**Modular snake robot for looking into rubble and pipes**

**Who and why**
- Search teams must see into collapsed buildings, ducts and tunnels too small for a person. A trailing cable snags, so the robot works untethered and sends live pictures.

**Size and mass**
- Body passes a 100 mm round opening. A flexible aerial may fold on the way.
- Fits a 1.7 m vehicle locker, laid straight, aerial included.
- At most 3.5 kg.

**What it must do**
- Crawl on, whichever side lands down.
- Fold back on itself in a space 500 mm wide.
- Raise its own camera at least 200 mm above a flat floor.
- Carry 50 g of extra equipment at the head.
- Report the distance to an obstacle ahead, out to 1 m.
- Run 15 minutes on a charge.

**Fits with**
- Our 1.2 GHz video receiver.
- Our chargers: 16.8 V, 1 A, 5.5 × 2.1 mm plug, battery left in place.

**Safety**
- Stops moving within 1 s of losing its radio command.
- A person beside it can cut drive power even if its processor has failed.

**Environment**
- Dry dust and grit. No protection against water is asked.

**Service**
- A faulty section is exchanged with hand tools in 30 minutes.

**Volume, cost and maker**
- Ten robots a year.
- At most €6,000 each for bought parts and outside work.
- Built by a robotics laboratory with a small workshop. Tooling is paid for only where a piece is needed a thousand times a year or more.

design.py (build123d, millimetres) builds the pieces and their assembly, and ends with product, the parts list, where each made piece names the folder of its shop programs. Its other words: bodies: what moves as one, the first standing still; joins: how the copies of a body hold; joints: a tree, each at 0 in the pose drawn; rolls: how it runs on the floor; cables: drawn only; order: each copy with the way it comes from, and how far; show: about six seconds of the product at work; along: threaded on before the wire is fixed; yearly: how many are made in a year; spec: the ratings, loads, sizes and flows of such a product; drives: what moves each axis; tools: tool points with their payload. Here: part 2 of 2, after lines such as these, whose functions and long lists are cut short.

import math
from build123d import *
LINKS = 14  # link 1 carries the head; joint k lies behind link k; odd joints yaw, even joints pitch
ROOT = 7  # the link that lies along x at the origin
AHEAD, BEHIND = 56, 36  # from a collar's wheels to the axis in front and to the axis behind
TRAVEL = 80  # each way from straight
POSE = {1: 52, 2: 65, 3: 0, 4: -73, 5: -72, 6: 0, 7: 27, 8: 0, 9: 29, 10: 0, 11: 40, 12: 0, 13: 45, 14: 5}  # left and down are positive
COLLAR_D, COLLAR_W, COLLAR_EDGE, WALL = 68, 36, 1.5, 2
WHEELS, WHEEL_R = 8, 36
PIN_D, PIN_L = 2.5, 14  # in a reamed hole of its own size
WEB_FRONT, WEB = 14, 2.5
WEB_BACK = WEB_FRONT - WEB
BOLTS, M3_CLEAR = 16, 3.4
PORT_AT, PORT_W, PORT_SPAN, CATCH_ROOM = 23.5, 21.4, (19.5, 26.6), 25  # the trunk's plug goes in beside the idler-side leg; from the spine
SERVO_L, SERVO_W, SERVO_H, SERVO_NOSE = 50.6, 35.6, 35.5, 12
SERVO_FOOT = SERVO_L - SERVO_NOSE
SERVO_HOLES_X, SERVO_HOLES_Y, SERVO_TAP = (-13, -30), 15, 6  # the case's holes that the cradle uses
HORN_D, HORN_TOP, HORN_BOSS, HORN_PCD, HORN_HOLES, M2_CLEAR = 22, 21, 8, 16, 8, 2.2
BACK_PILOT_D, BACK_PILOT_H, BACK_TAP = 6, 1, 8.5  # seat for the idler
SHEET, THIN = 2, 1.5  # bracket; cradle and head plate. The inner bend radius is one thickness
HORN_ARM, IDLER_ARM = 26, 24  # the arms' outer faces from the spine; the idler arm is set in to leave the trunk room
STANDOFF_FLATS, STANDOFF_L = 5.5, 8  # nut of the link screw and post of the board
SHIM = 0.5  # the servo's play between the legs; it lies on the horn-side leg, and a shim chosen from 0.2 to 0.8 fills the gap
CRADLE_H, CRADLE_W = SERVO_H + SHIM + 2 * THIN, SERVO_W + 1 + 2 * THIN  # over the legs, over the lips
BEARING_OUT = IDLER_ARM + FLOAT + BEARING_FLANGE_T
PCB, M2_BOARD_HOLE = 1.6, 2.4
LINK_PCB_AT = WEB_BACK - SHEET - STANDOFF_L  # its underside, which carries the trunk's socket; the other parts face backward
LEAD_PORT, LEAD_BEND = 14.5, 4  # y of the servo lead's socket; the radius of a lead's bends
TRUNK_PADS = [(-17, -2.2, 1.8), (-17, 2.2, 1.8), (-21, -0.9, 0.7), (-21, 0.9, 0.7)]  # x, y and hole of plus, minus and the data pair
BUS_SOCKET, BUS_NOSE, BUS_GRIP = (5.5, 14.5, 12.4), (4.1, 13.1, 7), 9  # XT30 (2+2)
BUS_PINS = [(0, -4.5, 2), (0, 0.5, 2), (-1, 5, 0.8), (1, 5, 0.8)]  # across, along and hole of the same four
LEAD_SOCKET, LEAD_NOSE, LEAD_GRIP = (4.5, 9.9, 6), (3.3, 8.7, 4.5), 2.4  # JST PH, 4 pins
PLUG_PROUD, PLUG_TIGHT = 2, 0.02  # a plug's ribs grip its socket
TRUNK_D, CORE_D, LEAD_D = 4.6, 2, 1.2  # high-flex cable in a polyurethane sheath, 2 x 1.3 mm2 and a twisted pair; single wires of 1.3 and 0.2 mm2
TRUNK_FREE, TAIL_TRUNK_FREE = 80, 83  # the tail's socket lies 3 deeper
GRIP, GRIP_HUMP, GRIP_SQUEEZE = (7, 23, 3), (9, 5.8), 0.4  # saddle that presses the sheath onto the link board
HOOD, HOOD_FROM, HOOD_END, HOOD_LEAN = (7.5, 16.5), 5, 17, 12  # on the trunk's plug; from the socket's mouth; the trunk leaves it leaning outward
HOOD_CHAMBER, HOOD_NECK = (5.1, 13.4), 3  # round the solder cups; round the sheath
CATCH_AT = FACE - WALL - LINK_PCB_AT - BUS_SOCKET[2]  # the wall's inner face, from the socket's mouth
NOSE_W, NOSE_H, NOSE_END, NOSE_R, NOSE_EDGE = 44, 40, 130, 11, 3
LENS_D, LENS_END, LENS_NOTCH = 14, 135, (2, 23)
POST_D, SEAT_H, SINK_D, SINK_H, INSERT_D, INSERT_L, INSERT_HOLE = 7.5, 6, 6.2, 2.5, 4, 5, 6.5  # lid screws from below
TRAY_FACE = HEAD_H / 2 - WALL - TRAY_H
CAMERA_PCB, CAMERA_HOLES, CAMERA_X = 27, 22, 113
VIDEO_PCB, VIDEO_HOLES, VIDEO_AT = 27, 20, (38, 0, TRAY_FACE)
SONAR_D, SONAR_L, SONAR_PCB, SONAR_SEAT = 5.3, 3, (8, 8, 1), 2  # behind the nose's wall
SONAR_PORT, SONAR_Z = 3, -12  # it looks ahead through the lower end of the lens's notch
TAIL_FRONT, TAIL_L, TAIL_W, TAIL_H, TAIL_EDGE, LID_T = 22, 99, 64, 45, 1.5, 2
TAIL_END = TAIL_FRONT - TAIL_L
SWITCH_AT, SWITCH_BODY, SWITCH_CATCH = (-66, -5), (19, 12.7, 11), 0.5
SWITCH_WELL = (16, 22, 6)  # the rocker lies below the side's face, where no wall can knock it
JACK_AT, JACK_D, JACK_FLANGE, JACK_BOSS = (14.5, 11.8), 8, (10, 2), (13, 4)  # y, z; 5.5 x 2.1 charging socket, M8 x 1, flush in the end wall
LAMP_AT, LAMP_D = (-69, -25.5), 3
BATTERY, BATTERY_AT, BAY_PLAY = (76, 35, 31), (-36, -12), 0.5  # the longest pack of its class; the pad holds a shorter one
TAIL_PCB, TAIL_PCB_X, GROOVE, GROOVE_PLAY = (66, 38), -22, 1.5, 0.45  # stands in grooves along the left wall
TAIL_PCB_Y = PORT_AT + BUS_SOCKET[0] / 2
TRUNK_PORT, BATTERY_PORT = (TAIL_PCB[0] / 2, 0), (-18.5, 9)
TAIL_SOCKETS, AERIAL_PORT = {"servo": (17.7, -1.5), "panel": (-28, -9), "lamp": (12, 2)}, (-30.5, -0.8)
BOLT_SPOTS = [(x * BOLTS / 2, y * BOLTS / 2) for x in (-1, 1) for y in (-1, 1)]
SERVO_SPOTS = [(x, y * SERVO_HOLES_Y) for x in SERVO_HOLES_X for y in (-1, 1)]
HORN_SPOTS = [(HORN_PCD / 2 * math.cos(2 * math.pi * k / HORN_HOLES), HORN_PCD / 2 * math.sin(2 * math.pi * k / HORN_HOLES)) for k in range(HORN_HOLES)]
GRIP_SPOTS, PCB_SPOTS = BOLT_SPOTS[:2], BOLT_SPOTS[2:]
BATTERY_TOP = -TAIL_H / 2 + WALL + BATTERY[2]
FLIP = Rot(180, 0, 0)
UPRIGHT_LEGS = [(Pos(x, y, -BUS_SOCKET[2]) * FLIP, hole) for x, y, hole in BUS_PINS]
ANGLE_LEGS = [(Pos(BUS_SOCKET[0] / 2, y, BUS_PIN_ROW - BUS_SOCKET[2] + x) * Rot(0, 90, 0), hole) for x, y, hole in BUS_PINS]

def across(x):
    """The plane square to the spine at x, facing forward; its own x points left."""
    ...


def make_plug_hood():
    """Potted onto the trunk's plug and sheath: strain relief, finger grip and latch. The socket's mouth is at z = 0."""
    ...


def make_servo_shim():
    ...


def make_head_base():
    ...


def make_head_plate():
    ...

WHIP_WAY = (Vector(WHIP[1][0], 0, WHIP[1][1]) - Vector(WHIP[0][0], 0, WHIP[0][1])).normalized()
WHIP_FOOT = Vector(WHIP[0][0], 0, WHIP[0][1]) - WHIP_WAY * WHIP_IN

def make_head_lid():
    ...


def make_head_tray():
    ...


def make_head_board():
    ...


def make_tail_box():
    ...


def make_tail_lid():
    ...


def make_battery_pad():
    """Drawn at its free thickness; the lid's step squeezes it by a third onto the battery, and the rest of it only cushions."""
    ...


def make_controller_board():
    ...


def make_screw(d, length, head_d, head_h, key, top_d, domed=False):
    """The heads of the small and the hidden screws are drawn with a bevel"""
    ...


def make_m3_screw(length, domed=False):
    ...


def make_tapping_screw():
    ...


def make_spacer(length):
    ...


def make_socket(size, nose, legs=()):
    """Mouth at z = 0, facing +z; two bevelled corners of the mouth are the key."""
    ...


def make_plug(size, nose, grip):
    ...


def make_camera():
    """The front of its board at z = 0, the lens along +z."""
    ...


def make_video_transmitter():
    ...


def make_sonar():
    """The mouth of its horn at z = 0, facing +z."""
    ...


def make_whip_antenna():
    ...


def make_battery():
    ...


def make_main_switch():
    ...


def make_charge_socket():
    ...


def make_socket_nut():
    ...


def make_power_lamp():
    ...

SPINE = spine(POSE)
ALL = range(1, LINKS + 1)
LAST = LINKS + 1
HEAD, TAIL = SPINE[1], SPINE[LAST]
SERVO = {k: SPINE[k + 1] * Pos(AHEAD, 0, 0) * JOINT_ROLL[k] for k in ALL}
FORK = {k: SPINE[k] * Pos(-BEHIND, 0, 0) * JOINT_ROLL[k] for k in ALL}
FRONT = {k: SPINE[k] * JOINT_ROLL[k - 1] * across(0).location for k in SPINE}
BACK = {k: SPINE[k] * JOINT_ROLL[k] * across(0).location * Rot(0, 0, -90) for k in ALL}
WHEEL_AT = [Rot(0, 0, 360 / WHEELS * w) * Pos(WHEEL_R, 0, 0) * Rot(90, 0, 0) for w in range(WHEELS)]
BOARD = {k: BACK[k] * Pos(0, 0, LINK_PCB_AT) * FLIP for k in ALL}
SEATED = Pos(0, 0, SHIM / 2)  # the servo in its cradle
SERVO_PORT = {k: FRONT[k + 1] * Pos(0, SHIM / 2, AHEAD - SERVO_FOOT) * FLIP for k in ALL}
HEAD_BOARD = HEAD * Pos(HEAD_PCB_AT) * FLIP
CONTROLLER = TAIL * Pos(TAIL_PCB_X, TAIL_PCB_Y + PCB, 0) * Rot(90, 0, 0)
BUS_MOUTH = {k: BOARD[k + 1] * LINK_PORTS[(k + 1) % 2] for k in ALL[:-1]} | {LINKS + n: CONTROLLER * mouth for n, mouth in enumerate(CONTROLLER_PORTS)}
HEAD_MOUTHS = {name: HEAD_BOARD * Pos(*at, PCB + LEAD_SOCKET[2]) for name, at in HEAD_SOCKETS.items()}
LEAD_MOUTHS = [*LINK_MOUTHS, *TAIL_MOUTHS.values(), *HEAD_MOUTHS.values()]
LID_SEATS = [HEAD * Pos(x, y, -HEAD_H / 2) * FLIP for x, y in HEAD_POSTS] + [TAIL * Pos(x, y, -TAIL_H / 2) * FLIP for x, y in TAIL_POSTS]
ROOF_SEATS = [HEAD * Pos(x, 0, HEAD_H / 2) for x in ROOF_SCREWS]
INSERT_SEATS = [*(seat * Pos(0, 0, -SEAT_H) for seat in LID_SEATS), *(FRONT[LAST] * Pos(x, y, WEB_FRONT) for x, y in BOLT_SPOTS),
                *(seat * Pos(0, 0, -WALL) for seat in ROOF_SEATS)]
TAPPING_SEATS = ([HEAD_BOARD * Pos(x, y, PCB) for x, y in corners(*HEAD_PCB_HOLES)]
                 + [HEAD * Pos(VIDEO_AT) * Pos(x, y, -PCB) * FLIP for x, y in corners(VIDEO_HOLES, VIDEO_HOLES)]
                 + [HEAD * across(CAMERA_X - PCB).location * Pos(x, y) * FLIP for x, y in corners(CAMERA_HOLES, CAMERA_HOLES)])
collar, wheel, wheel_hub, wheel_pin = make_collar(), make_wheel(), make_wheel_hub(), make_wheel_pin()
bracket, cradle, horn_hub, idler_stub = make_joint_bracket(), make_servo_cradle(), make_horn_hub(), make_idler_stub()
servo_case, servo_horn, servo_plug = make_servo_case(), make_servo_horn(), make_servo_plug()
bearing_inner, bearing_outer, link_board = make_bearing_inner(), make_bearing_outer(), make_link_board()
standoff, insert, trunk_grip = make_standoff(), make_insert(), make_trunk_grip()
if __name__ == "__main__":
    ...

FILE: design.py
    servo_shim, plug_hood, link_spacer, head_spacer = make_servo_shim(), make_plug_hood(), make_spacer(WEB), make_spacer(WEB + WALL)
    board_screw, lid_screw, grip_screw, link_screw, head_screw = (make_m3_screw(length) for length in (5, 8, 8, 10, 12))
    roof_screw, idler_screw = (make_m3_screw(length, domed=True) for length in (6, 14))
    servo_screw, horn_screw, tapping_screw = make_screw(2.5, 6, 4.7, 1.4, 1.5, 2), make_screw(2, 8, 3.8, 2, 1.5, 3.5), make_tapping_screw()
    bus_socket, angle_socket = (make_socket(BUS_SOCKET, BUS_NOSE, legs) for legs in (UPRIGHT_LEGS, ANGLE_LEGS))
    bus_plug = make_plug(BUS_SOCKET, BUS_NOSE, BUS_GRIP)
    lead_socket, lead_plug = make_socket(LEAD_SOCKET, LEAD_NOSE), make_plug(LEAD_SOCKET, LEAD_NOSE, LEAD_GRIP)
    assembly = Compound(children=[
        *[FRONT[k] * collar for k in ALL],  # Collar
        *[FRONT[k] * at * wheel for k in ALL for at in WHEEL_AT],  # Wheel
        *[FRONT[k] * at * wheel_hub for k in ALL for at in WHEEL_AT],  # Wheel hub
        *[FRONT[k] * at * Pos(0, 0, -PIN_L / 2) * wheel_pin for k in ALL for at in WHEEL_AT],  # Wheel pin
        *[BACK[k] * Pos(0, 0, WEB_BACK) * FLIP * bracket for k in ALL],  # Joint bracket
        *[BACK[k] * Pos(x, y, WEB_BACK - SHEET) * FLIP * standoff for k in ALL for x, y in BOLT_SPOTS],  # Standoff
        *[FRONT[k] * Pos(x, y, WEB_BACK) * link_spacer for k in ALL[1:] for x, y in BOLT_SPOTS],  # Link spacer
        *[FRONT[k + 1] * Pos(0, 0, WEB_FRONT) * cradle for k in ALL],  # Servo cradle
        *[FRONT[k + 1] * Pos(0, THIN + SHIM - CRADLE_H / 2, WEB_FRONT) * Rot(90, 0, 0) * servo_shim for k in ALL],  # Servo shim
        *[FRONT[k + 1] * Pos(x, y, WEB_FRONT + THIN) * link_screw for k in ALL for x, y in BOLT_SPOTS],  # Link screw
        *[BOARD[k] * link_board for k in ALL],  # Link board
        *[BOARD[k] * Pos(x, y, PCB) * board_screw for k in ALL for x, y in PCB_SPOTS],  # Board screw
        *[BOARD[k] * Pos(-BOLTS / 2, 0, PCB) * trunk_grip for k in ALL],  # Trunk grip
        *[BOARD[k] * Pos(x, y, PCB + GRIP[2]) * grip_screw for k in ALL for x, y in GRIP_SPOTS],  # Grip screw
        *[BUS_MOUTH[k] * bus_socket for k in ALL[:-1]],  # Bus socket
        *[BUS_MOUTH[k] * angle_socket for k in (LINKS, LAST)],  # Angle socket
        *[at * bus_plug for at in BUS_MOUTH.values()],  # Bus plug
        *[BUS_MOUTH[k] * plug_hood for k in ALL],  # Plug hood
        *[SERVO[k] * SEATED * servo_case for k in ALL],  # Servo case
        *[FORK[k] * SEATED * servo_horn for k in ALL],  # Servo horn
        *[SERVO_PORT[k] * servo_plug for k in ALL],  # Servo plug
        *[SERVO[k] * side * Pos(x, y, CRADLE_H / 2) * servo_screw for k in ALL for side in (Pos(), FLIP) for x, y in SERVO_SPOTS],  # Servo screw
        *[FORK[k] * SEATED * Pos(0, 0, HORN_TOP) * horn_hub for k in ALL],  # Horn hub
        *[FORK[k] * Pos(x, y, HORN_ARM) * horn_screw for k in ALL for x, y in HORN_SPOTS],  # Horn screw
        *[SERVO[k] * SEATED * FLIP * Pos(0, 0, SERVO_H / 2) * idler_stub for k in ALL],  # Idler stub
        *[SERVO[k] * FLIP * Pos(0, 0, BEARING_OUT) * bearing_inner for k in ALL],  # Bearing inner
        *[FORK[k] * FLIP * Pos(0, 0, BEARING_OUT) * bearing_outer for k in ALL],  # Bearing outer
        *[SERVO[k] * FLIP * Pos(0, 0, BEARING_OUT) * idler_screw for k in ALL],  # Idler screw
        HEAD * make_head_base(),  # Head base-1
        *[FRONT[1] * Pos(x, y, WEB_BACK) * head_spacer for x, y in BOLT_SPOTS],  # Head spacer
        FRONT[1] * Pos(0, 0, WEB_FRONT + WALL) * make_head_plate(),  # Head plate-1
        *[FRONT[1] * Pos(x, y, WEB_FRONT + WALL + THIN) * head_screw for x, y in BOLT_SPOTS],  # Head screw
        HEAD * make_head_lid(),  # Head lid-1
        HEAD * make_head_tray(),  # Head tray-1
        *[seat * roof_screw for seat in ROOF_SEATS],  # Roof screw
        HEAD_BOARD * make_head_board(),  # Head board-1
        HEAD * across(CAMERA_X).location * make_camera(),  # Camera-1
        HEAD * Pos(VIDEO_AT) * make_video_transmitter(),  # Video transmitter-1
        HEAD * across(NOSE_END - WALL).location * Pos(0, SONAR_Z) * make_sonar(),  # Ultrasonic sensor-1
        HEAD * make_whip_antenna(),  # Whip antenna-1
        *[at * tapping_screw for at in TAPPING_SEATS],  # Tapping screw
        *[at * lead_socket for at in LEAD_MOUTHS],  # Lead socket
        *[at * lead_plug for at in LEAD_MOUTHS],  # Lead plug
        TAIL * make_tail_box(),  # Tail box-1
        TAIL * make_tail_lid(),  # Tail lid-1
        CONTROLLER * make_controller_board(),  # Controller board-1
        TAIL * Pos(*BATTERY_AT, WALL - TAIL_H / 2) * make_battery(),  # Battery-1
        TAIL * Pos(*BATTERY_AT, BATTERY_TOP) * make_battery_pad(),  # Battery pad-1
        TAIL * Pos(SWITCH_AT[0], TAIL_W / 2 - SWITCH_WELL[2], SWITCH_AT[1]) * Rot(-90, 0, 90) * make_main_switch(),  # Main switch-1
        TAIL * across(TAIL_END + JACK_FLANGE[1]).location * Pos(JACK_AT) * FLIP * make_charge_socket(),  # Charge socket-1
        TAIL * across(TAIL_END + JACK_BOSS[1]).location * Pos(JACK_AT) * make_socket_nut(),  # Socket nut-1
        TAIL * Pos(*LAMP_AT, TAIL_H / 2 - WALL - 1) * make_power_lamp(),  # Power lamp-1
        *[at * insert for at in INSERT_SEATS],  # Insert
        *[seat * Pos(0, 0, -SINK_H) * lid_screw for seat in LID_SEATS],  # Lid screw
    ])


# ================================================================ product
def spot(frame, *at):
    return [round(v, 4) for v in (frame * Pos(*at)).position]


def way(frame, *along):
    return [round(v, 6) for v in ((frame * Pos(*along)).position - frame.position).normalized()]


def copies(piece, k, each=1):
    """The k-th set of copies of a piece that comes so many to a set."""
    return [f"{piece}-{(k - 1) * each + i}" for i in range(1, each + 1)]


def run(piece, first, last):
    return [f"{piece}-{i}" for i in range(first, last + 1)]


def link(k):
    return "tail" if k == LAST else "head" if k == 1 else f"link {k}"


def joint(k):
    return f"J{k} {'yaw' if k % 2 else 'pitch'}"


TAIL_LEADS = range(LAST, LAST + len(TAIL_SOCKETS))
HEAD_LEADS = range(TAIL_LEADS.stop, len(LEAD_MOUTHS) + 1)


def leads(piece, numbers):
    return [f"Lead {piece}-{n}" for n in numbers]


def spacers(k):
    """Those in collar k."""
    return copies("Link spacer", k - 1, 4) if k > 1 else run("Head spacer", 1, 4)


def holder(k):
    """What the plug of joint k's trunk goes into: the socket, and the wall that its hood catches behind."""
    return (f"Bus socket-{k}", f"Collar-{k + 1}") if k < LINKS else ("Angle socket-1", "Tail box-1")


def members(k):
    """All that moves with link k."""
    own = {"Collar": 1, "Wheel pin": WHEELS, "Joint bracket": 1, "Standoff": 4, "Link board": 1, "Board screw": 2, "Trunk grip": 1, "Grip screw": 2,
           "Lead socket": 1, "Lead plug": 1, "Servo horn": 1, "Horn hub": 1, "Horn screw": HORN_HOLES, "Bearing outer": 1}
    drive = {"Link screw": 4, "Servo cradle": 1, "Servo case": 1, "Servo shim": 1, "Servo plug": 1, "Servo screw": 8, "Idler stub": 1, "Bearing inner": 1,
             "Idler screw": 1, "Bus plug": 1, "Plug hood": 1}
    names = []
    if k < LAST:
        names += [c for piece, each in own.items() for c in copies(piece, k, each)] + spacers(k)
    if k > 1:
        names += [c for piece, each in drive.items() for c in copies(piece, k - 1, each)] + [holder(k - 1)[0]]
    if k == 1:
        names += ["Head base-1", "Head plate-1", *run("Head screw", 1, 4), "Head lid-1", "Head tray-1", *run("Roof screw", 1, 2),
                  "Head board-1", "Camera-1", "Video transmitter-1", "Ultrasonic sensor-1", "Whip antenna-1", *run("Tapping screw", 1, 12),
                  *leads("socket", HEAD_LEADS), *leads("plug", HEAD_LEADS), *run("Insert", 1, 4), *run("Insert", 11, 12), *run("Lid screw", 1, 4)]
    if k == LAST:
        names += ["Tail box-1", "Tail lid-1", "Controller board-1", "Battery-1", "Battery pad-1", "Main switch-1", "Charge socket-1", "Socket nut-1",
                  "Power lamp-1", *leads("socket", TAIL_LEADS), *leads("plug", TAIL_LEADS), f"Bus plug-{LAST}", "Angle socket-2", *run("Insert", 5, 10), *run("Lid screw", 5, 6)]
    return names


# ---------------------------------------------------------------- order of assembly
ABOVE, BELOW = (0, 0, 1), (0, 0, -1)


def put(names, frame=None, along=ABOVE, travel=20):
    step = {"put": [names] if isinstance(names, str) else names}
    return step | ({"from": way(frame, *along), "travel": travel} if frame else {})


def put_by(name, frame, *moves):
    return {"put": [name], "path": [[math.hypot(*move) * v for v in way(frame, *move)] for move in moves]}


def drive_steps(k):
    """Cradle and servo of joint k go onto the front of the link behind it."""
    front, screws = FRONT[k + 1], copies("Servo screw", k, 8)
    return [put(f"Servo cradle-{k}", front, travel=45), put(copies("Link screw", k, 4), front, travel=45),
            {"group": f"servo {k}", "steps": [put([f"Servo case-{k}", f"Servo horn-{k}"]), put(f"Servo plug-{k}", SERVO_PORT[k], travel=10)]},
            put(f"@servo {k}", front, travel=45), put(screws[:4], SERVO[k]),
            put(f"Servo shim-{k}", front, travel=50), put(screws[4:], SERVO[k], BELOW), put(f"Horn hub-{k}", SERVO[k])]


def link_steps(k):
    """A link on the bench: wheels into the collar, the bracket from behind, the drive or the head's base from the front, the board last.
    The trunk is soldered to the board and potted in its hood beforehand. Its plug is passed out through the idler arm's window while the
    bracket is still loose, since the collar covers most of the window; the board lies beside the link on its trunk until its turn."""
    front = FRONT[k]
    soldering = [put(f"Link board-{k}"), put(f"Lead socket-{k}", BOARD[k])] + ([put(f"Bus socket-{k - 1}", front)] if k > 1 else [])
    steps = [{"group": f"board {k}", "steps": soldering}, put(f"Collar-{k}"), put(spacers(k), front)]
    for n, at in enumerate(WHEEL_AT, (k - 1) * WHEELS + 1):
        steps += [{"group": f"wheel {n}", "steps": [put(f"Wheel hub-{n}"), put(f"Wheel-{n}", front * at, travel=10)]},
                  put(f"@wheel {n}", front * at, (1, 0, 0), 15), put(f"Wheel pin-{n}", front * at, travel=15)]
    steps += [put(f"Joint bracket-{k}", front, BELOW, 40), put(copies("Standoff", k, 4), front, BELOW, 60)]
    steps += drive_steps(k - 1) if k > 1 else [
        put("Head base-1", front), put_by("Head plate-1", HEAD, (10, 0, 0), (0, 0, 50)), put(run("Head screw", 1, 4), front, travel=110)]
    steps += [put(f"@board {k}", BOARD[k], travel=65), put(copies("Board screw", k, 2), BOARD[k], travel=60),
              put(f"Trunk grip-{k}", BOARD[k], travel=60), put(copies("Grip screw", k, 2), BOARD[k], travel=60), put(f"Lead plug-{k}", BOARD[k], travel=55)]
    return {"group": f"link {k}", "steps": steps}


def joint_steps(k):
    """The bracket slides over the servo and drops onto the hub. Stub and bearing are pushed in from outside, by hand. The trunk is laid
    over the idler and plugged in, in the open. One latched plug and nine screws part the chain here; a faulty link is changed as a whole."""
    fork, mouth = FORK[k], BUS_MOUTH[k]
    return [put_by(f"@link {k}", fork, (0, 0, SHEET + 0.2), (50, 0, 0)), put(copies("Horn screw", k, HORN_HOLES), fork),
            put(f"Idler stub-{k}", fork, BELOW), put([f"Bearing inner-{k}", f"Bearing outer-{k}"], fork, BELOW), put(f"Idler screw-{k}", fork, BELOW),
            {"group": f"plug {k}", "steps": [put(f"Bus plug-{k}"), put(f"Plug hood-{k}", mouth)]},
            put_by(f"@plug {k}", mouth, (0, 0, CATCH_AT + WALL + BUS_NOSE[2] + 0.3), (2, 0, 0), (0, 36, 0) if k == LINKS else (16, 0, 0))]


tail_steps = [
    put("Tail box-1"), put(run("Insert", 7, 10), FRONT[LAST]), *drive_steps(LINKS), put("Charge socket-1", TAIL, (-1, 0, 0)),
    put_by("Socket nut-1", TAIL, (14, 0, 0), (0, 0, 20)), put("Main switch-1", TAIL, (0, 1, 0), 25),
    {"group": "controller", "steps": [put("Controller board-1"), put([*run("Angle socket", 1, 2), *leads("socket", TAIL_LEADS)], CONTROLLER)]},
    put("@controller", TAIL, travel=45), *(put_by(plug, TAIL, (0, -6, 0), (0, 0, 35)) for plug in leads("plug", TAIL_LEADS))]
# Each lid is laid beside its box while its one lead is plugged in
closing_steps = [
    put("Battery-1", TAIL, travel=45), put_by(f"Bus plug-{LAST}", TAIL, (8, 0, 0), (0, -6, 0), (0, 0, 22)),
    {"group": "tail lid", "steps": [put("Tail lid-1"), put([*run("Insert", 5, 6), "Power lamp-1", "Battery pad-1"], TAIL, BELOW, 45)]},
    put("@tail lid", TAIL, travel=45), put(run("Lid screw", 5, 6), TAIL, BELOW),
    {"group": "head board", "steps": [put("Head board-1"), put(leads("socket", HEAD_LEADS), HEAD_BOARD)]},
    {"group": "head tray", "steps": [put("Head tray-1"), put(run("Insert", 11, 12), HEAD), put("@head board", HEAD, BELOW),
                                     put("Video transmitter-1", HEAD, BELOW), put(run("Tapping screw", 1, 8), HEAD, BELOW)]},
    {"group": "head lid", "steps": [
        put("Head lid-1"), put(run("Insert", 1, 4), HEAD, BELOW), put("Whip antenna-1", HEAD, tuple(WHIP_WAY)), put("Ultrasonic sensor-1", HEAD, (-1, 0, 0), 115),
        put("Camera-1", HEAD, (-1, 0, 0), 115), put(run("Tapping screw", 9, 12), HEAD, (-1, 0, 0), 100),
        put("@head tray", HEAD, BELOW, 55), put(run("Roof screw", 1, 2), HEAD), put(leads("plug", HEAD_LEADS), HEAD, BELOW, 45)]},
    put("@head lid", HEAD, travel=60), put(run("Lid screw", 1, 4), HEAD, BELOW)]


# ---------------------------------------------------------------- wiring
def via(k, frame, at, along):
    return [link(k), spot(frame, *at), way(frame, *along)]


def wire(d, colour, through):
    return {"d": d, "finish": f"{colour} rubber", "through": through}


def route(k, frame, *stations):
    """Points with their directions, all on link k."""
    return [via(k, frame, at, along) for at, along in stations]


def laid(k, frame, radius, *corners):
    """From corner to corner on link k, each bend an arc of that radius."""
    points = [Vector(corner) for corner in corners]
    ways = [(b - a).normalized() for a, b in zip(points, points[1:])]
    stations = [(points[0], ways[0])]
    for corner, before, after in zip(points[1:], ways, ways[1:]):
        half = math.radians(before.get_angle(after)) / 2
        crown = corner + (after - before).normalized() * radius * (1 / math.cos(half) - 1)
        stations += [(corner - before * radius * math.tan(half), before), (crown, before + after), (corner + after * radius * math.tan(half), after)]
    stations.append((points[-1], ways[-1]))
    return route(k, frame, *(now for last, now in zip([None, *stations], stations) if not last or (now[0] - last[0]).length > 0.01))


FORE, AFT, RIGHT = (1, 0, 0), (-1, 0, 0), (0, -1, 0)


def trunk(k):
    """Across joint k: out of the hood in the link behind, over the idler screw, in through the arm's window, and in one wide bow onto link k's board.
    The bow takes up what a bend leaves over of the free length, at a radius of 18 or more. The four cores, soldered in beyond the grip, aren't drawn"""
    bend, lean = math.radians(POSE[k] * (1 if k % 2 else -1)), math.radians(HOOD_LEAN)
    hood = BUS_MOUTH[k] * Pos(0, 0, HOOD_END - HOOD_NECK / 2) * Rot(0, HOOD_LEAN, 0) * Pos(0, 0, HOOD_NECK / 2 / math.cos(lean))
    grip = BOARD[k] * Pos((GRIP[0] - BOLTS) / 2, 0, PCB + TRUNK_D / 2)
    for bow in range(60):
        guides = hood, hood * Pos(0, 0, 24), FORK[k] * Pos(0, 0, -40), FORK[k] * Pos(15 + bow / 2, -14 * math.sin(bend), -25), grip * Pos(21, 0, 0), grip
        free = Bezier(*(guide.position for guide in guides))
        if free.length >= (TRUNK_FREE if k < LINKS else TAIL_TRUNK_FREE):
            break
    return wire(TRUNK_D, "grey", [via(k + 1, BUS_MOUTH[k], (-0.2, 0, BUS_GRIP), ABOVE), *(via(k + (n < 3), Pos(), free @ (n / 8), free % (n / 8)) for n in range(9)),
                                  via(k, BOARD[k], (TRUNK_PADS[0][0], 0, PCB + TRUNK_D / 2), AFT)])


LEAD_WIRES = {-1: "red", 0: "black", 1: "yellow"}  # plus, minus, signals; two signal wires are drawn as one
LEAD_PITCH = 2


def servo_lead(k):
    """From link k's board through its window and the link face to the servo in front.
    Link 1's goes on to the head's board, with a loop on the head's floor that lets the lid be laid beside the base."""
    top, window, foot = PCB + LEAD_SOCKET[2] + LEAD_GRIP, LEAD_PORT - 2 * LEAD_BEND, LINK_PCB_AT - AHEAD + SERVO_FOOT + PLUG_PROUD
    for n, colour in LEAD_WIRES.items():
        x, s = LEAD_PITCH * n, 1.4 * n
        points = laid(k, BOARD[k], LEAD_BEND, (x, LEAD_PORT, top), (x, LEAD_PORT, top + LEAD_BEND), (x, window, top + LEAD_BEND), (x, window, 0), (x, 0, -8), (x, 0, foot))
        if k == 1:
            points += route(1, HEAD, ((34, -s, -6 - s), (1, 0.1, -0.9)), ((56, 10 - s, -20 - s), FORE), ((82, 10 - s, -20 - s), FORE),
                            ((90, 2 - s, -20 - s), RIGHT), ((82, -6 - s, -20 - s), AFT), ((65.5, -6 - s, -6), ABOVE))
            points.append(via(1, HEAD_MOUTHS["bus"], (0, x, LEAD_GRIP), BELOW))
        yield wire(LEAD_D, colour, points)


def head_wires():
    """All between pieces of the lid."""
    for n, colour in LEAD_WIRES.items():
        y = LEAD_PITCH * n
        video, sonar, camera = (via(1, HEAD_MOUTHS[name], (0, y, LEAD_GRIP), ABOVE) for name in ("video", "sonar", "camera"))
        yield wire(LEAD_D, colour, [video, *route(1, HEAD, ((70, 0 - y, -3), (-1, 0.6, 0)), ((54, 2 - y, -2), AFT), ((46, 2 - y, TRAY_FACE - PCB - 3.5), ABOVE))])
        yield wire(LEAD_D, colour, [sonar, *route(1, HEAD, ((94, -4 - y, -13), (1, 0, -0.5)), ((CAMERA_X - 2, -y, -15.7), FORE),
                                                  ((NOSE_END - WALL - SONAR_L - SONAR_PCB[2], -y, SONAR_Z - 2), FORE))])
        yield wire(LEAD_D, colour, [camera, *route(1, HEAD, ((98.5, -4 - y, -5), FORE), ((CAMERA_X - PCB - 3, -2 - y, -2), FORE))])
    # the whip's coaxial lead
    yield wire(LEAD_D, "black", route(1, HEAD, ((VIDEO_AT[0] + VIDEO_PCB / 2, -4, TRAY_FACE - 3.5), FORE), ((64, -14, 10), (1, -0.3, 0)), ((94, -14.5, 10), FORE),
                                      ((107, -4, 14.6), (1, 0.8, 0.2)), (tuple(WHIP_FOOT), (1, 0, 0.3))))


def tail_wires():
    side, plugs = BATTERY_AT[1] + BATTERY[1] / 2, TAIL_PCB_Y - LEAD_SOCKET[2] - LEAD_GRIP
    servo, panel, lamp = ((TAIL_PCB_X + x, z) for x, z in TAIL_SOCKETS.values())
    # the battery's plus, minus and thermistor pair
    for (_, pin, _), colour, d in zip(BUS_PINS, LEAD_WIRES.values(), (CORE_D, CORE_D, LEAD_D)):
        x, y, z = TAIL_PCB_X + BATTERY_PORT[0] + BUS_GRIP, side + 3 * CORE_D, 5.5 - pin / 2
        yield wire(d, colour, laid(LAST, TAIL, 3 * CORE_D, (-1, side, z), (-1, y, z), (-15, y, z), (x + 5, PORT_AT, BATTERY_PORT[1] - pin), (x, PORT_AT, BATTERY_PORT[1] - pin)))
    for n, colour in LEAD_WIRES.items():
        z = LEAD_PITCH * n
        yield wire(LEAD_D, colour, laid(LAST, TAIL, LEAD_BEND, (servo[0], plugs, servo[1] + z), (servo[0], plugs - 3, servo[1] + z), (5, 8, 0.8 * z - 1), (6, 0, 0.8 * z),
                                        (AHEAD - SERVO_FOOT - PLUG_PROUD, 0, z)))
    for n, colour in ((-1, "red"), (1, "black")):
        z = panel[1] + n - LEAD_PITCH
        terminal = (SWITCH_AT[0] + 2.4, TAIL_W / 2 - SWITCH_WELL[2] - 15, SWITCH_AT[1] + 3.5 * n)
        yield wire(LEAD_D, "red", laid(LAST, TAIL, LEAD_BEND, (panel[0], plugs, z), (panel[0], terminal[1], z), terminal))
        y, z = plugs - LEAD_BEND - 1 + n, panel[1] + n + LEAD_PITCH
        yield wire(LEAD_D, colour, laid(LAST, TAIL, LEAD_BEND, (panel[0], plugs, z), (panel[0], y, z), (panel[0], y, JACK_AT[1]),
                                        (TAIL_END + JACK_FLANGE[1] + 13, JACK_AT[0] + 1.5 * n, JACK_AT[1])))
        # the lamp's lead goes round the pad's platform, long enough to lay the lid beside the box
        x, z, high = LAMP_AT[0] + 1.25 * n, lamp[1] + n + LEAD_PITCH, 16 - 0.7 * n
        yield wire(1, colour, laid(LAST, TAIL, 3, (lamp[0], plugs, z), (lamp[0] + 0.7 * n, plugs - 3.7, z), (lamp[0] + 0.7 * n, plugs - 3.7, high), (2, plugs - 3.7, high),
                                   (2, 4.5, high), (x, 4.5, high), (x, -12, 12), (x, LAMP_AT[1], 12), (x, LAMP_AT[1], TAIL_H / 2 - WALL - 5)))
    # the command radio's quarter-wave aerial, a stiff wire with a free end: up behind the board, then along the rear wall
    x, y, z = TAIL_PCB_X + AERIAL_PORT[0], TAIL_W / 2 - WALL - 0.5, AERIAL_PORT[1]
    yield wire(0.5, "white", laid(LAST, TAIL, 1.5, (x, TAIL_PCB_Y + PCB, z), (x, y, z), (x, y, 18.4), (TAIL_END + 3, y, 18.4), (TAIL_END + 3, -3, 18.4)))


# ---------------------------------------------------------------- show
def posture(angles, seconds, **more):
    """Joints at these angles from straight; those not named are straight."""
    return {"move": {joint(k): round(angles.get(k, 0) - POSE[k], 1) for k in ALL} | more, "seconds": seconds}


def serpent(phase):
    """Lateral undulation: a wave four yaw joints long that runs toward the tail."""
    return {k: 55 * math.sin(math.radians(phase - 45 * (k - 1))) for k in ALL if k % 2}


COIL = {5: 75, 7: 68, 9: 62, 11: 55}  # a closed base under the raised neck
CURLED = POSE | {1: 0, 2: -65, 3: 65, 4: -55}  # the neck's short lever
SUNK = CURLED | {4: 0}
LYING = {5: -72, 7: 60, 13: 60}
HUMP = LYING | {8: -18, 10: 36, 12: -18, 14: -20}
show = [posture(POSE | COIL | {1: -40}, 0.9), posture(CURLED | COIL, 0.6), posture(CURLED | COIL | {6: -15}, 0.3), posture(CURLED | COIL, 0.3),
        posture(CURLED, 0.8), posture(SUNK, 0.8), posture(LYING, 0.5), posture(HUMP, 0.3), posture(LYING, 0.3), posture(serpent(45), 0.5),
        *(posture(serpent(45 * (n + 1)), 0.22, roll=60 * n) | {"steady": True} for n in range(1, 9)),
        posture(SUNK, 0.6), posture(CURLED, 0.8), posture(POSE, 0.7)]
FLOOR_WHEELS = [min(range((k - 1) * WHEELS + 1, k * WHEELS + 1), key=lambda n: spot(FRONT[k] * WHEEL_AT[(n - 1) % WHEELS], 0, 0, 0)[2]) for k in (ROOT - 1, ROOT)]

CREAM, BLACK = "#ddd6bd plastic", "#141416 plastic"
SERVO_NAME = "bus servo with tapped case, 50.6 x 35.6 x 35.5, 12 to 18.5 V, 193:1, RS-485, 3.0 N m and 1.5 A at stall on 14.8 V"
BEARING_NAME = "flanged ball bearing MF105ZZ 5 x 10 x 4"

product = {
    "name": "Modular snake robot",
    "yearly": 10,
    "pieces": {
        "Collar": {"folder": "collar", "material": "PA12", "finish": CREAM},
        "Wheel": {"folder": "wheel", "material": "TPU", "finish": BLACK},
        "Wheel hub": {"folder": "wheel_hub", "material": "acetal (POM)", "finish": BLACK},
        "Joint bracket": {"folder": "joint_bracket", "material": "aluminium 5052-H32", "finish": "aluminium"},
        "Servo cradle": {"folder": "servo_cradle", "material": "aluminium 5052-H32", "finish": "aluminium"},
        "Servo shim": {"folder": "servo_shim", "material": "aluminium 5052-H32", "finish": "aluminium"},
        "Horn hub": {"folder": "horn_hub", "material": "aluminium 6061-T6", "finish": "aluminium"},
        "Idler stub": {"folder": "idler_stub", "material": "stainless steel 303", "finish": "stainless steel"},
        "Link board": {"folder": "link_board", "material": "FR4", "finish": "green plastic"},
        "Trunk grip": {"folder": "trunk_grip", "material": "PA12", "finish": CREAM},
        "Plug hood": {"folder": "plug_hood", "material": "PA12", "finish": CREAM},
        "Head base": {"folder": "head_base", "material": "PA12", "finish": CREAM},
        "Head plate": {"folder": "head_plate", "material": "aluminium 5052-H32", "finish": "aluminium"},
        "Head lid": {"folder": "head_lid", "material": "PA12", "finish": CREAM},
        "Head tray": {"folder": "head_tray", "material": "PA12", "finish": CREAM},
        "Head board": {"folder": "head_board", "material": "FR4", "finish": "green plastic"},
        "Tail box": {"folder": "tail_box", "material": "PA12", "finish": CREAM},
        "Tail lid": {"folder": "tail_lid", "material": "PA12", "finish": CREAM},
        "Controller board": {"folder": "controller_board", "material": "FR4", "finish": "green plastic"},
        "Battery pad": {"folder": "battery_pad", "material": "foam", "finish": "dark grey plastic"},
        "Servo case": {"bought": SERVO_NAME, "finish": BLACK, "grams": 68, "threads": [
            *({"male": False, "d": 2.5, "pitch": 0.45, "from": [x, y, z * SERVO_H / 2], "to": [x, y, z * (SERVO_H / 2 - SERVO_TAP)]} for x, y in SERVO_SPOTS for z in (-1, 1)),
            {"male": False, "d": 3, "pitch": 0.5, "from": [0, 0, BACK_PILOT_H - SERVO_H / 2], "to": [0, 0, BACK_TAP - SERVO_H / 2]}]},
        "Servo horn": {"bought": SERVO_NAME, "finish": "aluminium", "material": "aluminium 6061-T6", "grams": 4, "threads": [
            {"male": False, "d": 2, "pitch": 0.4, "from": [x, y, HORN_TOP], "to": [x, y, SERVO_H / 2]} for x, y in HORN_SPOTS]},
        "Bearing inner": {"bought": BEARING_NAME, "finish": "steel", "material": "bearing steel 100Cr6", "grams": 0.4},
        "Bearing outer": {"bought": BEARING_NAME, "finish": "steel", "material": "bearing steel 100Cr6", "grams": 1},
        "Wheel pin": {"bought": "knurled pin 2.5 x 14, straight knurl at one end", "finish": "stainless steel", "material": "stainless steel 303", "grams": 0.54},
        "Standoff": {"bought": "hexagon spacer M3 x 8, 5.5 across flats, tapped through", "finish": "aluminium", "material": "aluminium 6061-T6", "grams": 0.4,
                     "threads": [{"male": False, "d": 3, "pitch": 0.5, "from": [0, 0, 0], "to": [0, 0, STANDOFF_L]}]},
        "Link spacer": {"bought": "round spacer 5 x 3.2 x 2.5", "finish": "aluminium", "material": "aluminium 6061-T6", "grams": 0.08},
        "Head spacer": {"bought": "round spacer 5 x 3.2 x 4.5", "finish": "aluminium", "material": "aluminium 6061-T6", "grams": 0.14},
        "Insert": {"bought": "INSERT M3x5"},
        # Link, head and idler screws take 0.6 N m, horn screws 0.2; lid, roof and grip screws, whose heads bear on nylon, 0.15.
        # Every machine screw is bought with a locking patch, which its standard's name leaves out
        "Link screw": {"bought": "ISO7380 M3x10", "finish": "stainless steel"},
        "Head screw": {"bought": "ISO7380 M3x12", "finish": "stainless steel"},
        "Lid screw": {"bought": "ISO7380 M3x8", "finish": "stainless steel"},
        "Board screw": {"bought": "ISO7380 M3x5", "finish": "stainless steel"},
        "Grip screw": {"bought": "ISO7380 M3x8", "finish": "stainless steel"},
        "Roof screw": {"bought": "ISO7380 M3x6", "finish": "blackened steel"},
        "Idler screw": {"bought": "ISO7380 M3x14", "finish": "stainless steel"},
        "Servo screw": {"bought": "ISO7380 M2.5x6", "finish": "stainless steel"},
        "Horn screw": {"bought": "ISO4762 M2x8", "finish": "stainless steel"},
        "Tapping screw": {"bought": "TAPPING 2.2x6.5"},
        "Bus socket": {"bought": "connector XT30 (2+2), upright board socket, 30 A peak", "finish": BLACK, "grams": 1.8},
        "Angle socket": {"bought": "connector XT30 (2+2), right-angle board socket, 30 A peak", "finish": BLACK, "grams": 2},
        "Bus plug": {"bought": "connector XT30 (2+2), cable plug, 30 A peak", "finish": BLACK, "grams": 1.8},
        "Servo plug": {"bought": "connector Molex 5264, 4-pin cable plug, 3 A", "finish": "white plastic", "grams": 0.4},
        "Lead socket": {"bought": "connector JST B4B-PH-K, 4-pin board socket, 2 A", "finish": "white plastic", "grams": 0.2},
        "Lead plug": {"bought": "connector JST PHR-4, 4-pin cable plug, 2 A", "finish": "white plastic", "grams": 0.2},
        "Camera": {"bought": "board camera 720p with M12 lens, 5 V 0.6 W", "finish": BLACK, "grams": 12},
        "Video transmitter": {"bought": "video transmitter module 1.2 GHz, 20 x 20 mount, 7 to 24 V 1.5 W", "finish": "dark grey plastic", "grams": 7},
        "Ultrasonic sensor": {"bought": "ultrasonic range sensor module, MEMS with horn, 175 kHz, 0.04 to 1.2 m, 5 V 0.02 W", "finish": BLACK, "grams": 0.5},
        "Whip antenna": {"bought": "whip antenna 1.2 GHz, sheathed, with coaxial lead", "finish": "#3a3a3a plastic", "grams": 1.5},
        "Battery": {"bought": "lithium polymer battery pack 4S 14.8 V 1300 mAh 25C, 76 x 35 x 31, with protection and balancing board, thermistor and keyed plug", "finish": "blue plastic", "grams": 150},
        "Main switch": {"bought": "SWITCH rocker", "finish": BLACK},
        "Charge socket": {"bought": "JACK 5.5x2.1", "finish": BLACK},
        "Socket nut": {"bought": "ISO4035 M8x1"},
        "Power lamp": {"bought": "LED 3", "finish": "#b0742c plastic"},
    },
    "bodies": {**{link(k): members(k) for k in sorted(SPINE, key=lambda k: abs(k - ROOT))},
               **{f"wheel {n}": [f"Wheel-{n}", f"Wheel hub-{n}"] for n in range(1, LINKS * WHEELS + 1)}},

    "joins": [
        *([pin, f"Collar-{k}", "press"] for k in ALL for pin in copies("Wheel pin", k, WHEELS)),
        *([f"Wheel-{n}", f"Wheel hub-{n}", "overmould"] for n in range(1, LINKS * WHEELS + 1)),
        *([spacer, f"Collar-{k}", "press"] for k in ALL for spacer in spacers(k)),
        *([f"Bus socket-{k}", f"Link board-{k + 1}", "solder"] for k in ALL[:-1]),
        *([f"Angle socket-{n}", "Controller board-1", "solder"] for n in (1, 2)),
        *([f"Bus plug-{k}", holder(k)[0], "press"] for k in ALL), [f"Bus plug-{LAST}", "Angle socket-2", "press"],
        *([f"Plug hood-{k}", f"Bus plug-{k}", "glue"] for k in ALL),
        *([f"Plug hood-{k}", holder(k)[1], "snap"] for k in ALL),
        *([f"Servo plug-{k}", f"Servo case-{k}", "press"] for k in ALL),
        *([f"Lead socket-{k}", f"Link board-{k}", "solder"] for k in ALL),
        *([socket, board, "solder"] for numbers, board in ((TAIL_LEADS, "Controller board-1"), (HEAD_LEADS, "Head board-1")) for socket in leads("socket", numbers)),
        *([f"Lead plug-{n}", f"Lead socket-{n}", "press"] for n in range(1, len(LEAD_MOUTHS) + 1)),
        # the knurled inserts are melted in
        *([f"Insert-{n}", "Head lid-1" if n < 5 else "Tail lid-1" if n < 7 else "Tail box-1" if n < 11 else "Head tray-1", "press"] for n in range(1, 13)),
        ["Main switch-1", "Tail box-1", "snap"], ["Power lamp-1", "Tail lid-1", "glue"],
        ["Battery pad-1", "Tail lid-1", "glue"], ["Whip antenna-1", "Head lid-1", "glue"], ["Ultrasonic sensor-1", "Head lid-1", "glue"]],
    "joints": [
        *({"name": joint(k), "type": "hinge", "on": link(k + 1 if k < ROOT else k), "moves": link(k if k < ROOT else k + 1), "at": spot(SERVO[k], 0, 0, 0),
           "axis": way(SERVO[k], 0, 0, (1 if k % 2 else -1) * (1 if k < ROOT else -1)), "range": [-TRAVEL - POSE[k], TRAVEL - POSE[k]]}
          for k in sorted(ALL, key=lambda k: abs(k - ROOT + 0.5))),
        *({"name": f"wheel {(k - 1) * WHEELS + w + 1}", "type": "hinge", "on": link(k), "moves": f"wheel {(k - 1) * WHEELS + w + 1}",
           "at": spot(FRONT[k] * at, 0, 0, 0), "axis": way(FRONT[k] * at, 0, 0, 1)} for k in ALL for w, at in enumerate(WHEEL_AT))],
    # 3.0 N m at stall; 1.0 N m is what the servo bears for long; 400 degrees a second without load. The floor carries the body, and the neck
    # rises and sinks curled, which asks 0.95 N m of J4 with the payload; straight out it would ask 1.6. J8 and J9 can't hold the rear half in the air.
    "drives": [{"joint": joint(k), "by": [f"Servo case-{k}", f"Servo horn-{k}"], "rated": 1.0, "peak": 3.0, "speed": 400, "brake": False} for k in ALL],
    "tools": [{"on": "Camera-1", "at": spot(HEAD, LENS_END, 0, 0), "payload_kg": 0.05}],
    "rolls": {"along": [1, 0, 0], "wheels": [[f"wheel {n}", f"Wheel-{n}"] for n in FLOOR_WHEELS]},
    # Rails
    #   battery, 14.8 V, 32 A: 4S pack -> XT30 -> 20 A fuse F1 on the controller board
    #   bus, 14.8 V, about 4 A crawling, 21 A for a moment if all servos stall: F1 -> Q3 -> Q1 -> shunt -> trunk (1.3 mm2, XT30) -> each link board in turn
    #   logic, 3.3 V, 0.15 A: F1 -> main switch -> regulator; feeds processor, command radio, tilt sensor, current amplifier, RS-485 driver and power lamp
    #   head, 5 V, 0.15 A: bus -> link board 1 -> regulator on the head board; feeds camera, ultrasonic sensor and their processor
    #   charging, 16.8 V, 1 A: socket in the tail's end -> resettable fuse -> diode -> F1 -> pack, which stays in its bay
    # Servo k (motor, H-bridge and potentiometer inside; no brake) hangs on link board k + 1 behind a 1.5 A resettable fuse, by a four-wire
    # lead; servo 14 hangs on the controller board, behind the same fuse. All share the trunk's RS-485 pair. The video transmitter takes the bus voltage and the
    # camera's video from the head board.
    # Halt: on the operator's stop, or after 0.5 s without radio, the gait ends and the servos hold their place.
    # Cut: the main switch opens Q3, whatever the processor and Q1 do. The processor opens Q1 on the emergency command, or when the shunt
    # shows over 15 A, the plugs' lasting current, for a second; from 12 A it lowers the servos' torque limit. The fuses are for shorts.
    # Q1 and Q3, 1.4 milliohm each, lose 0.3 W each at 15 A.
    # The processors' programs and the operator's joystick and screen are left out
    "cables": [*(w for k in ALL for w in (trunk(k), *servo_lead(k))), *head_wires(), *tail_wires()],
    "order": [*(link_steps(k) for k in ALL), *tail_steps, *(step for k in reversed(ALL) for step in joint_steps(k)), *closing_steps],
    "show": show,
    # Mass, power and running time are estimates
    "spec": {"grams": 2700, "volts": 14.8, "watts": 60, "run_hours": 0.25},
}
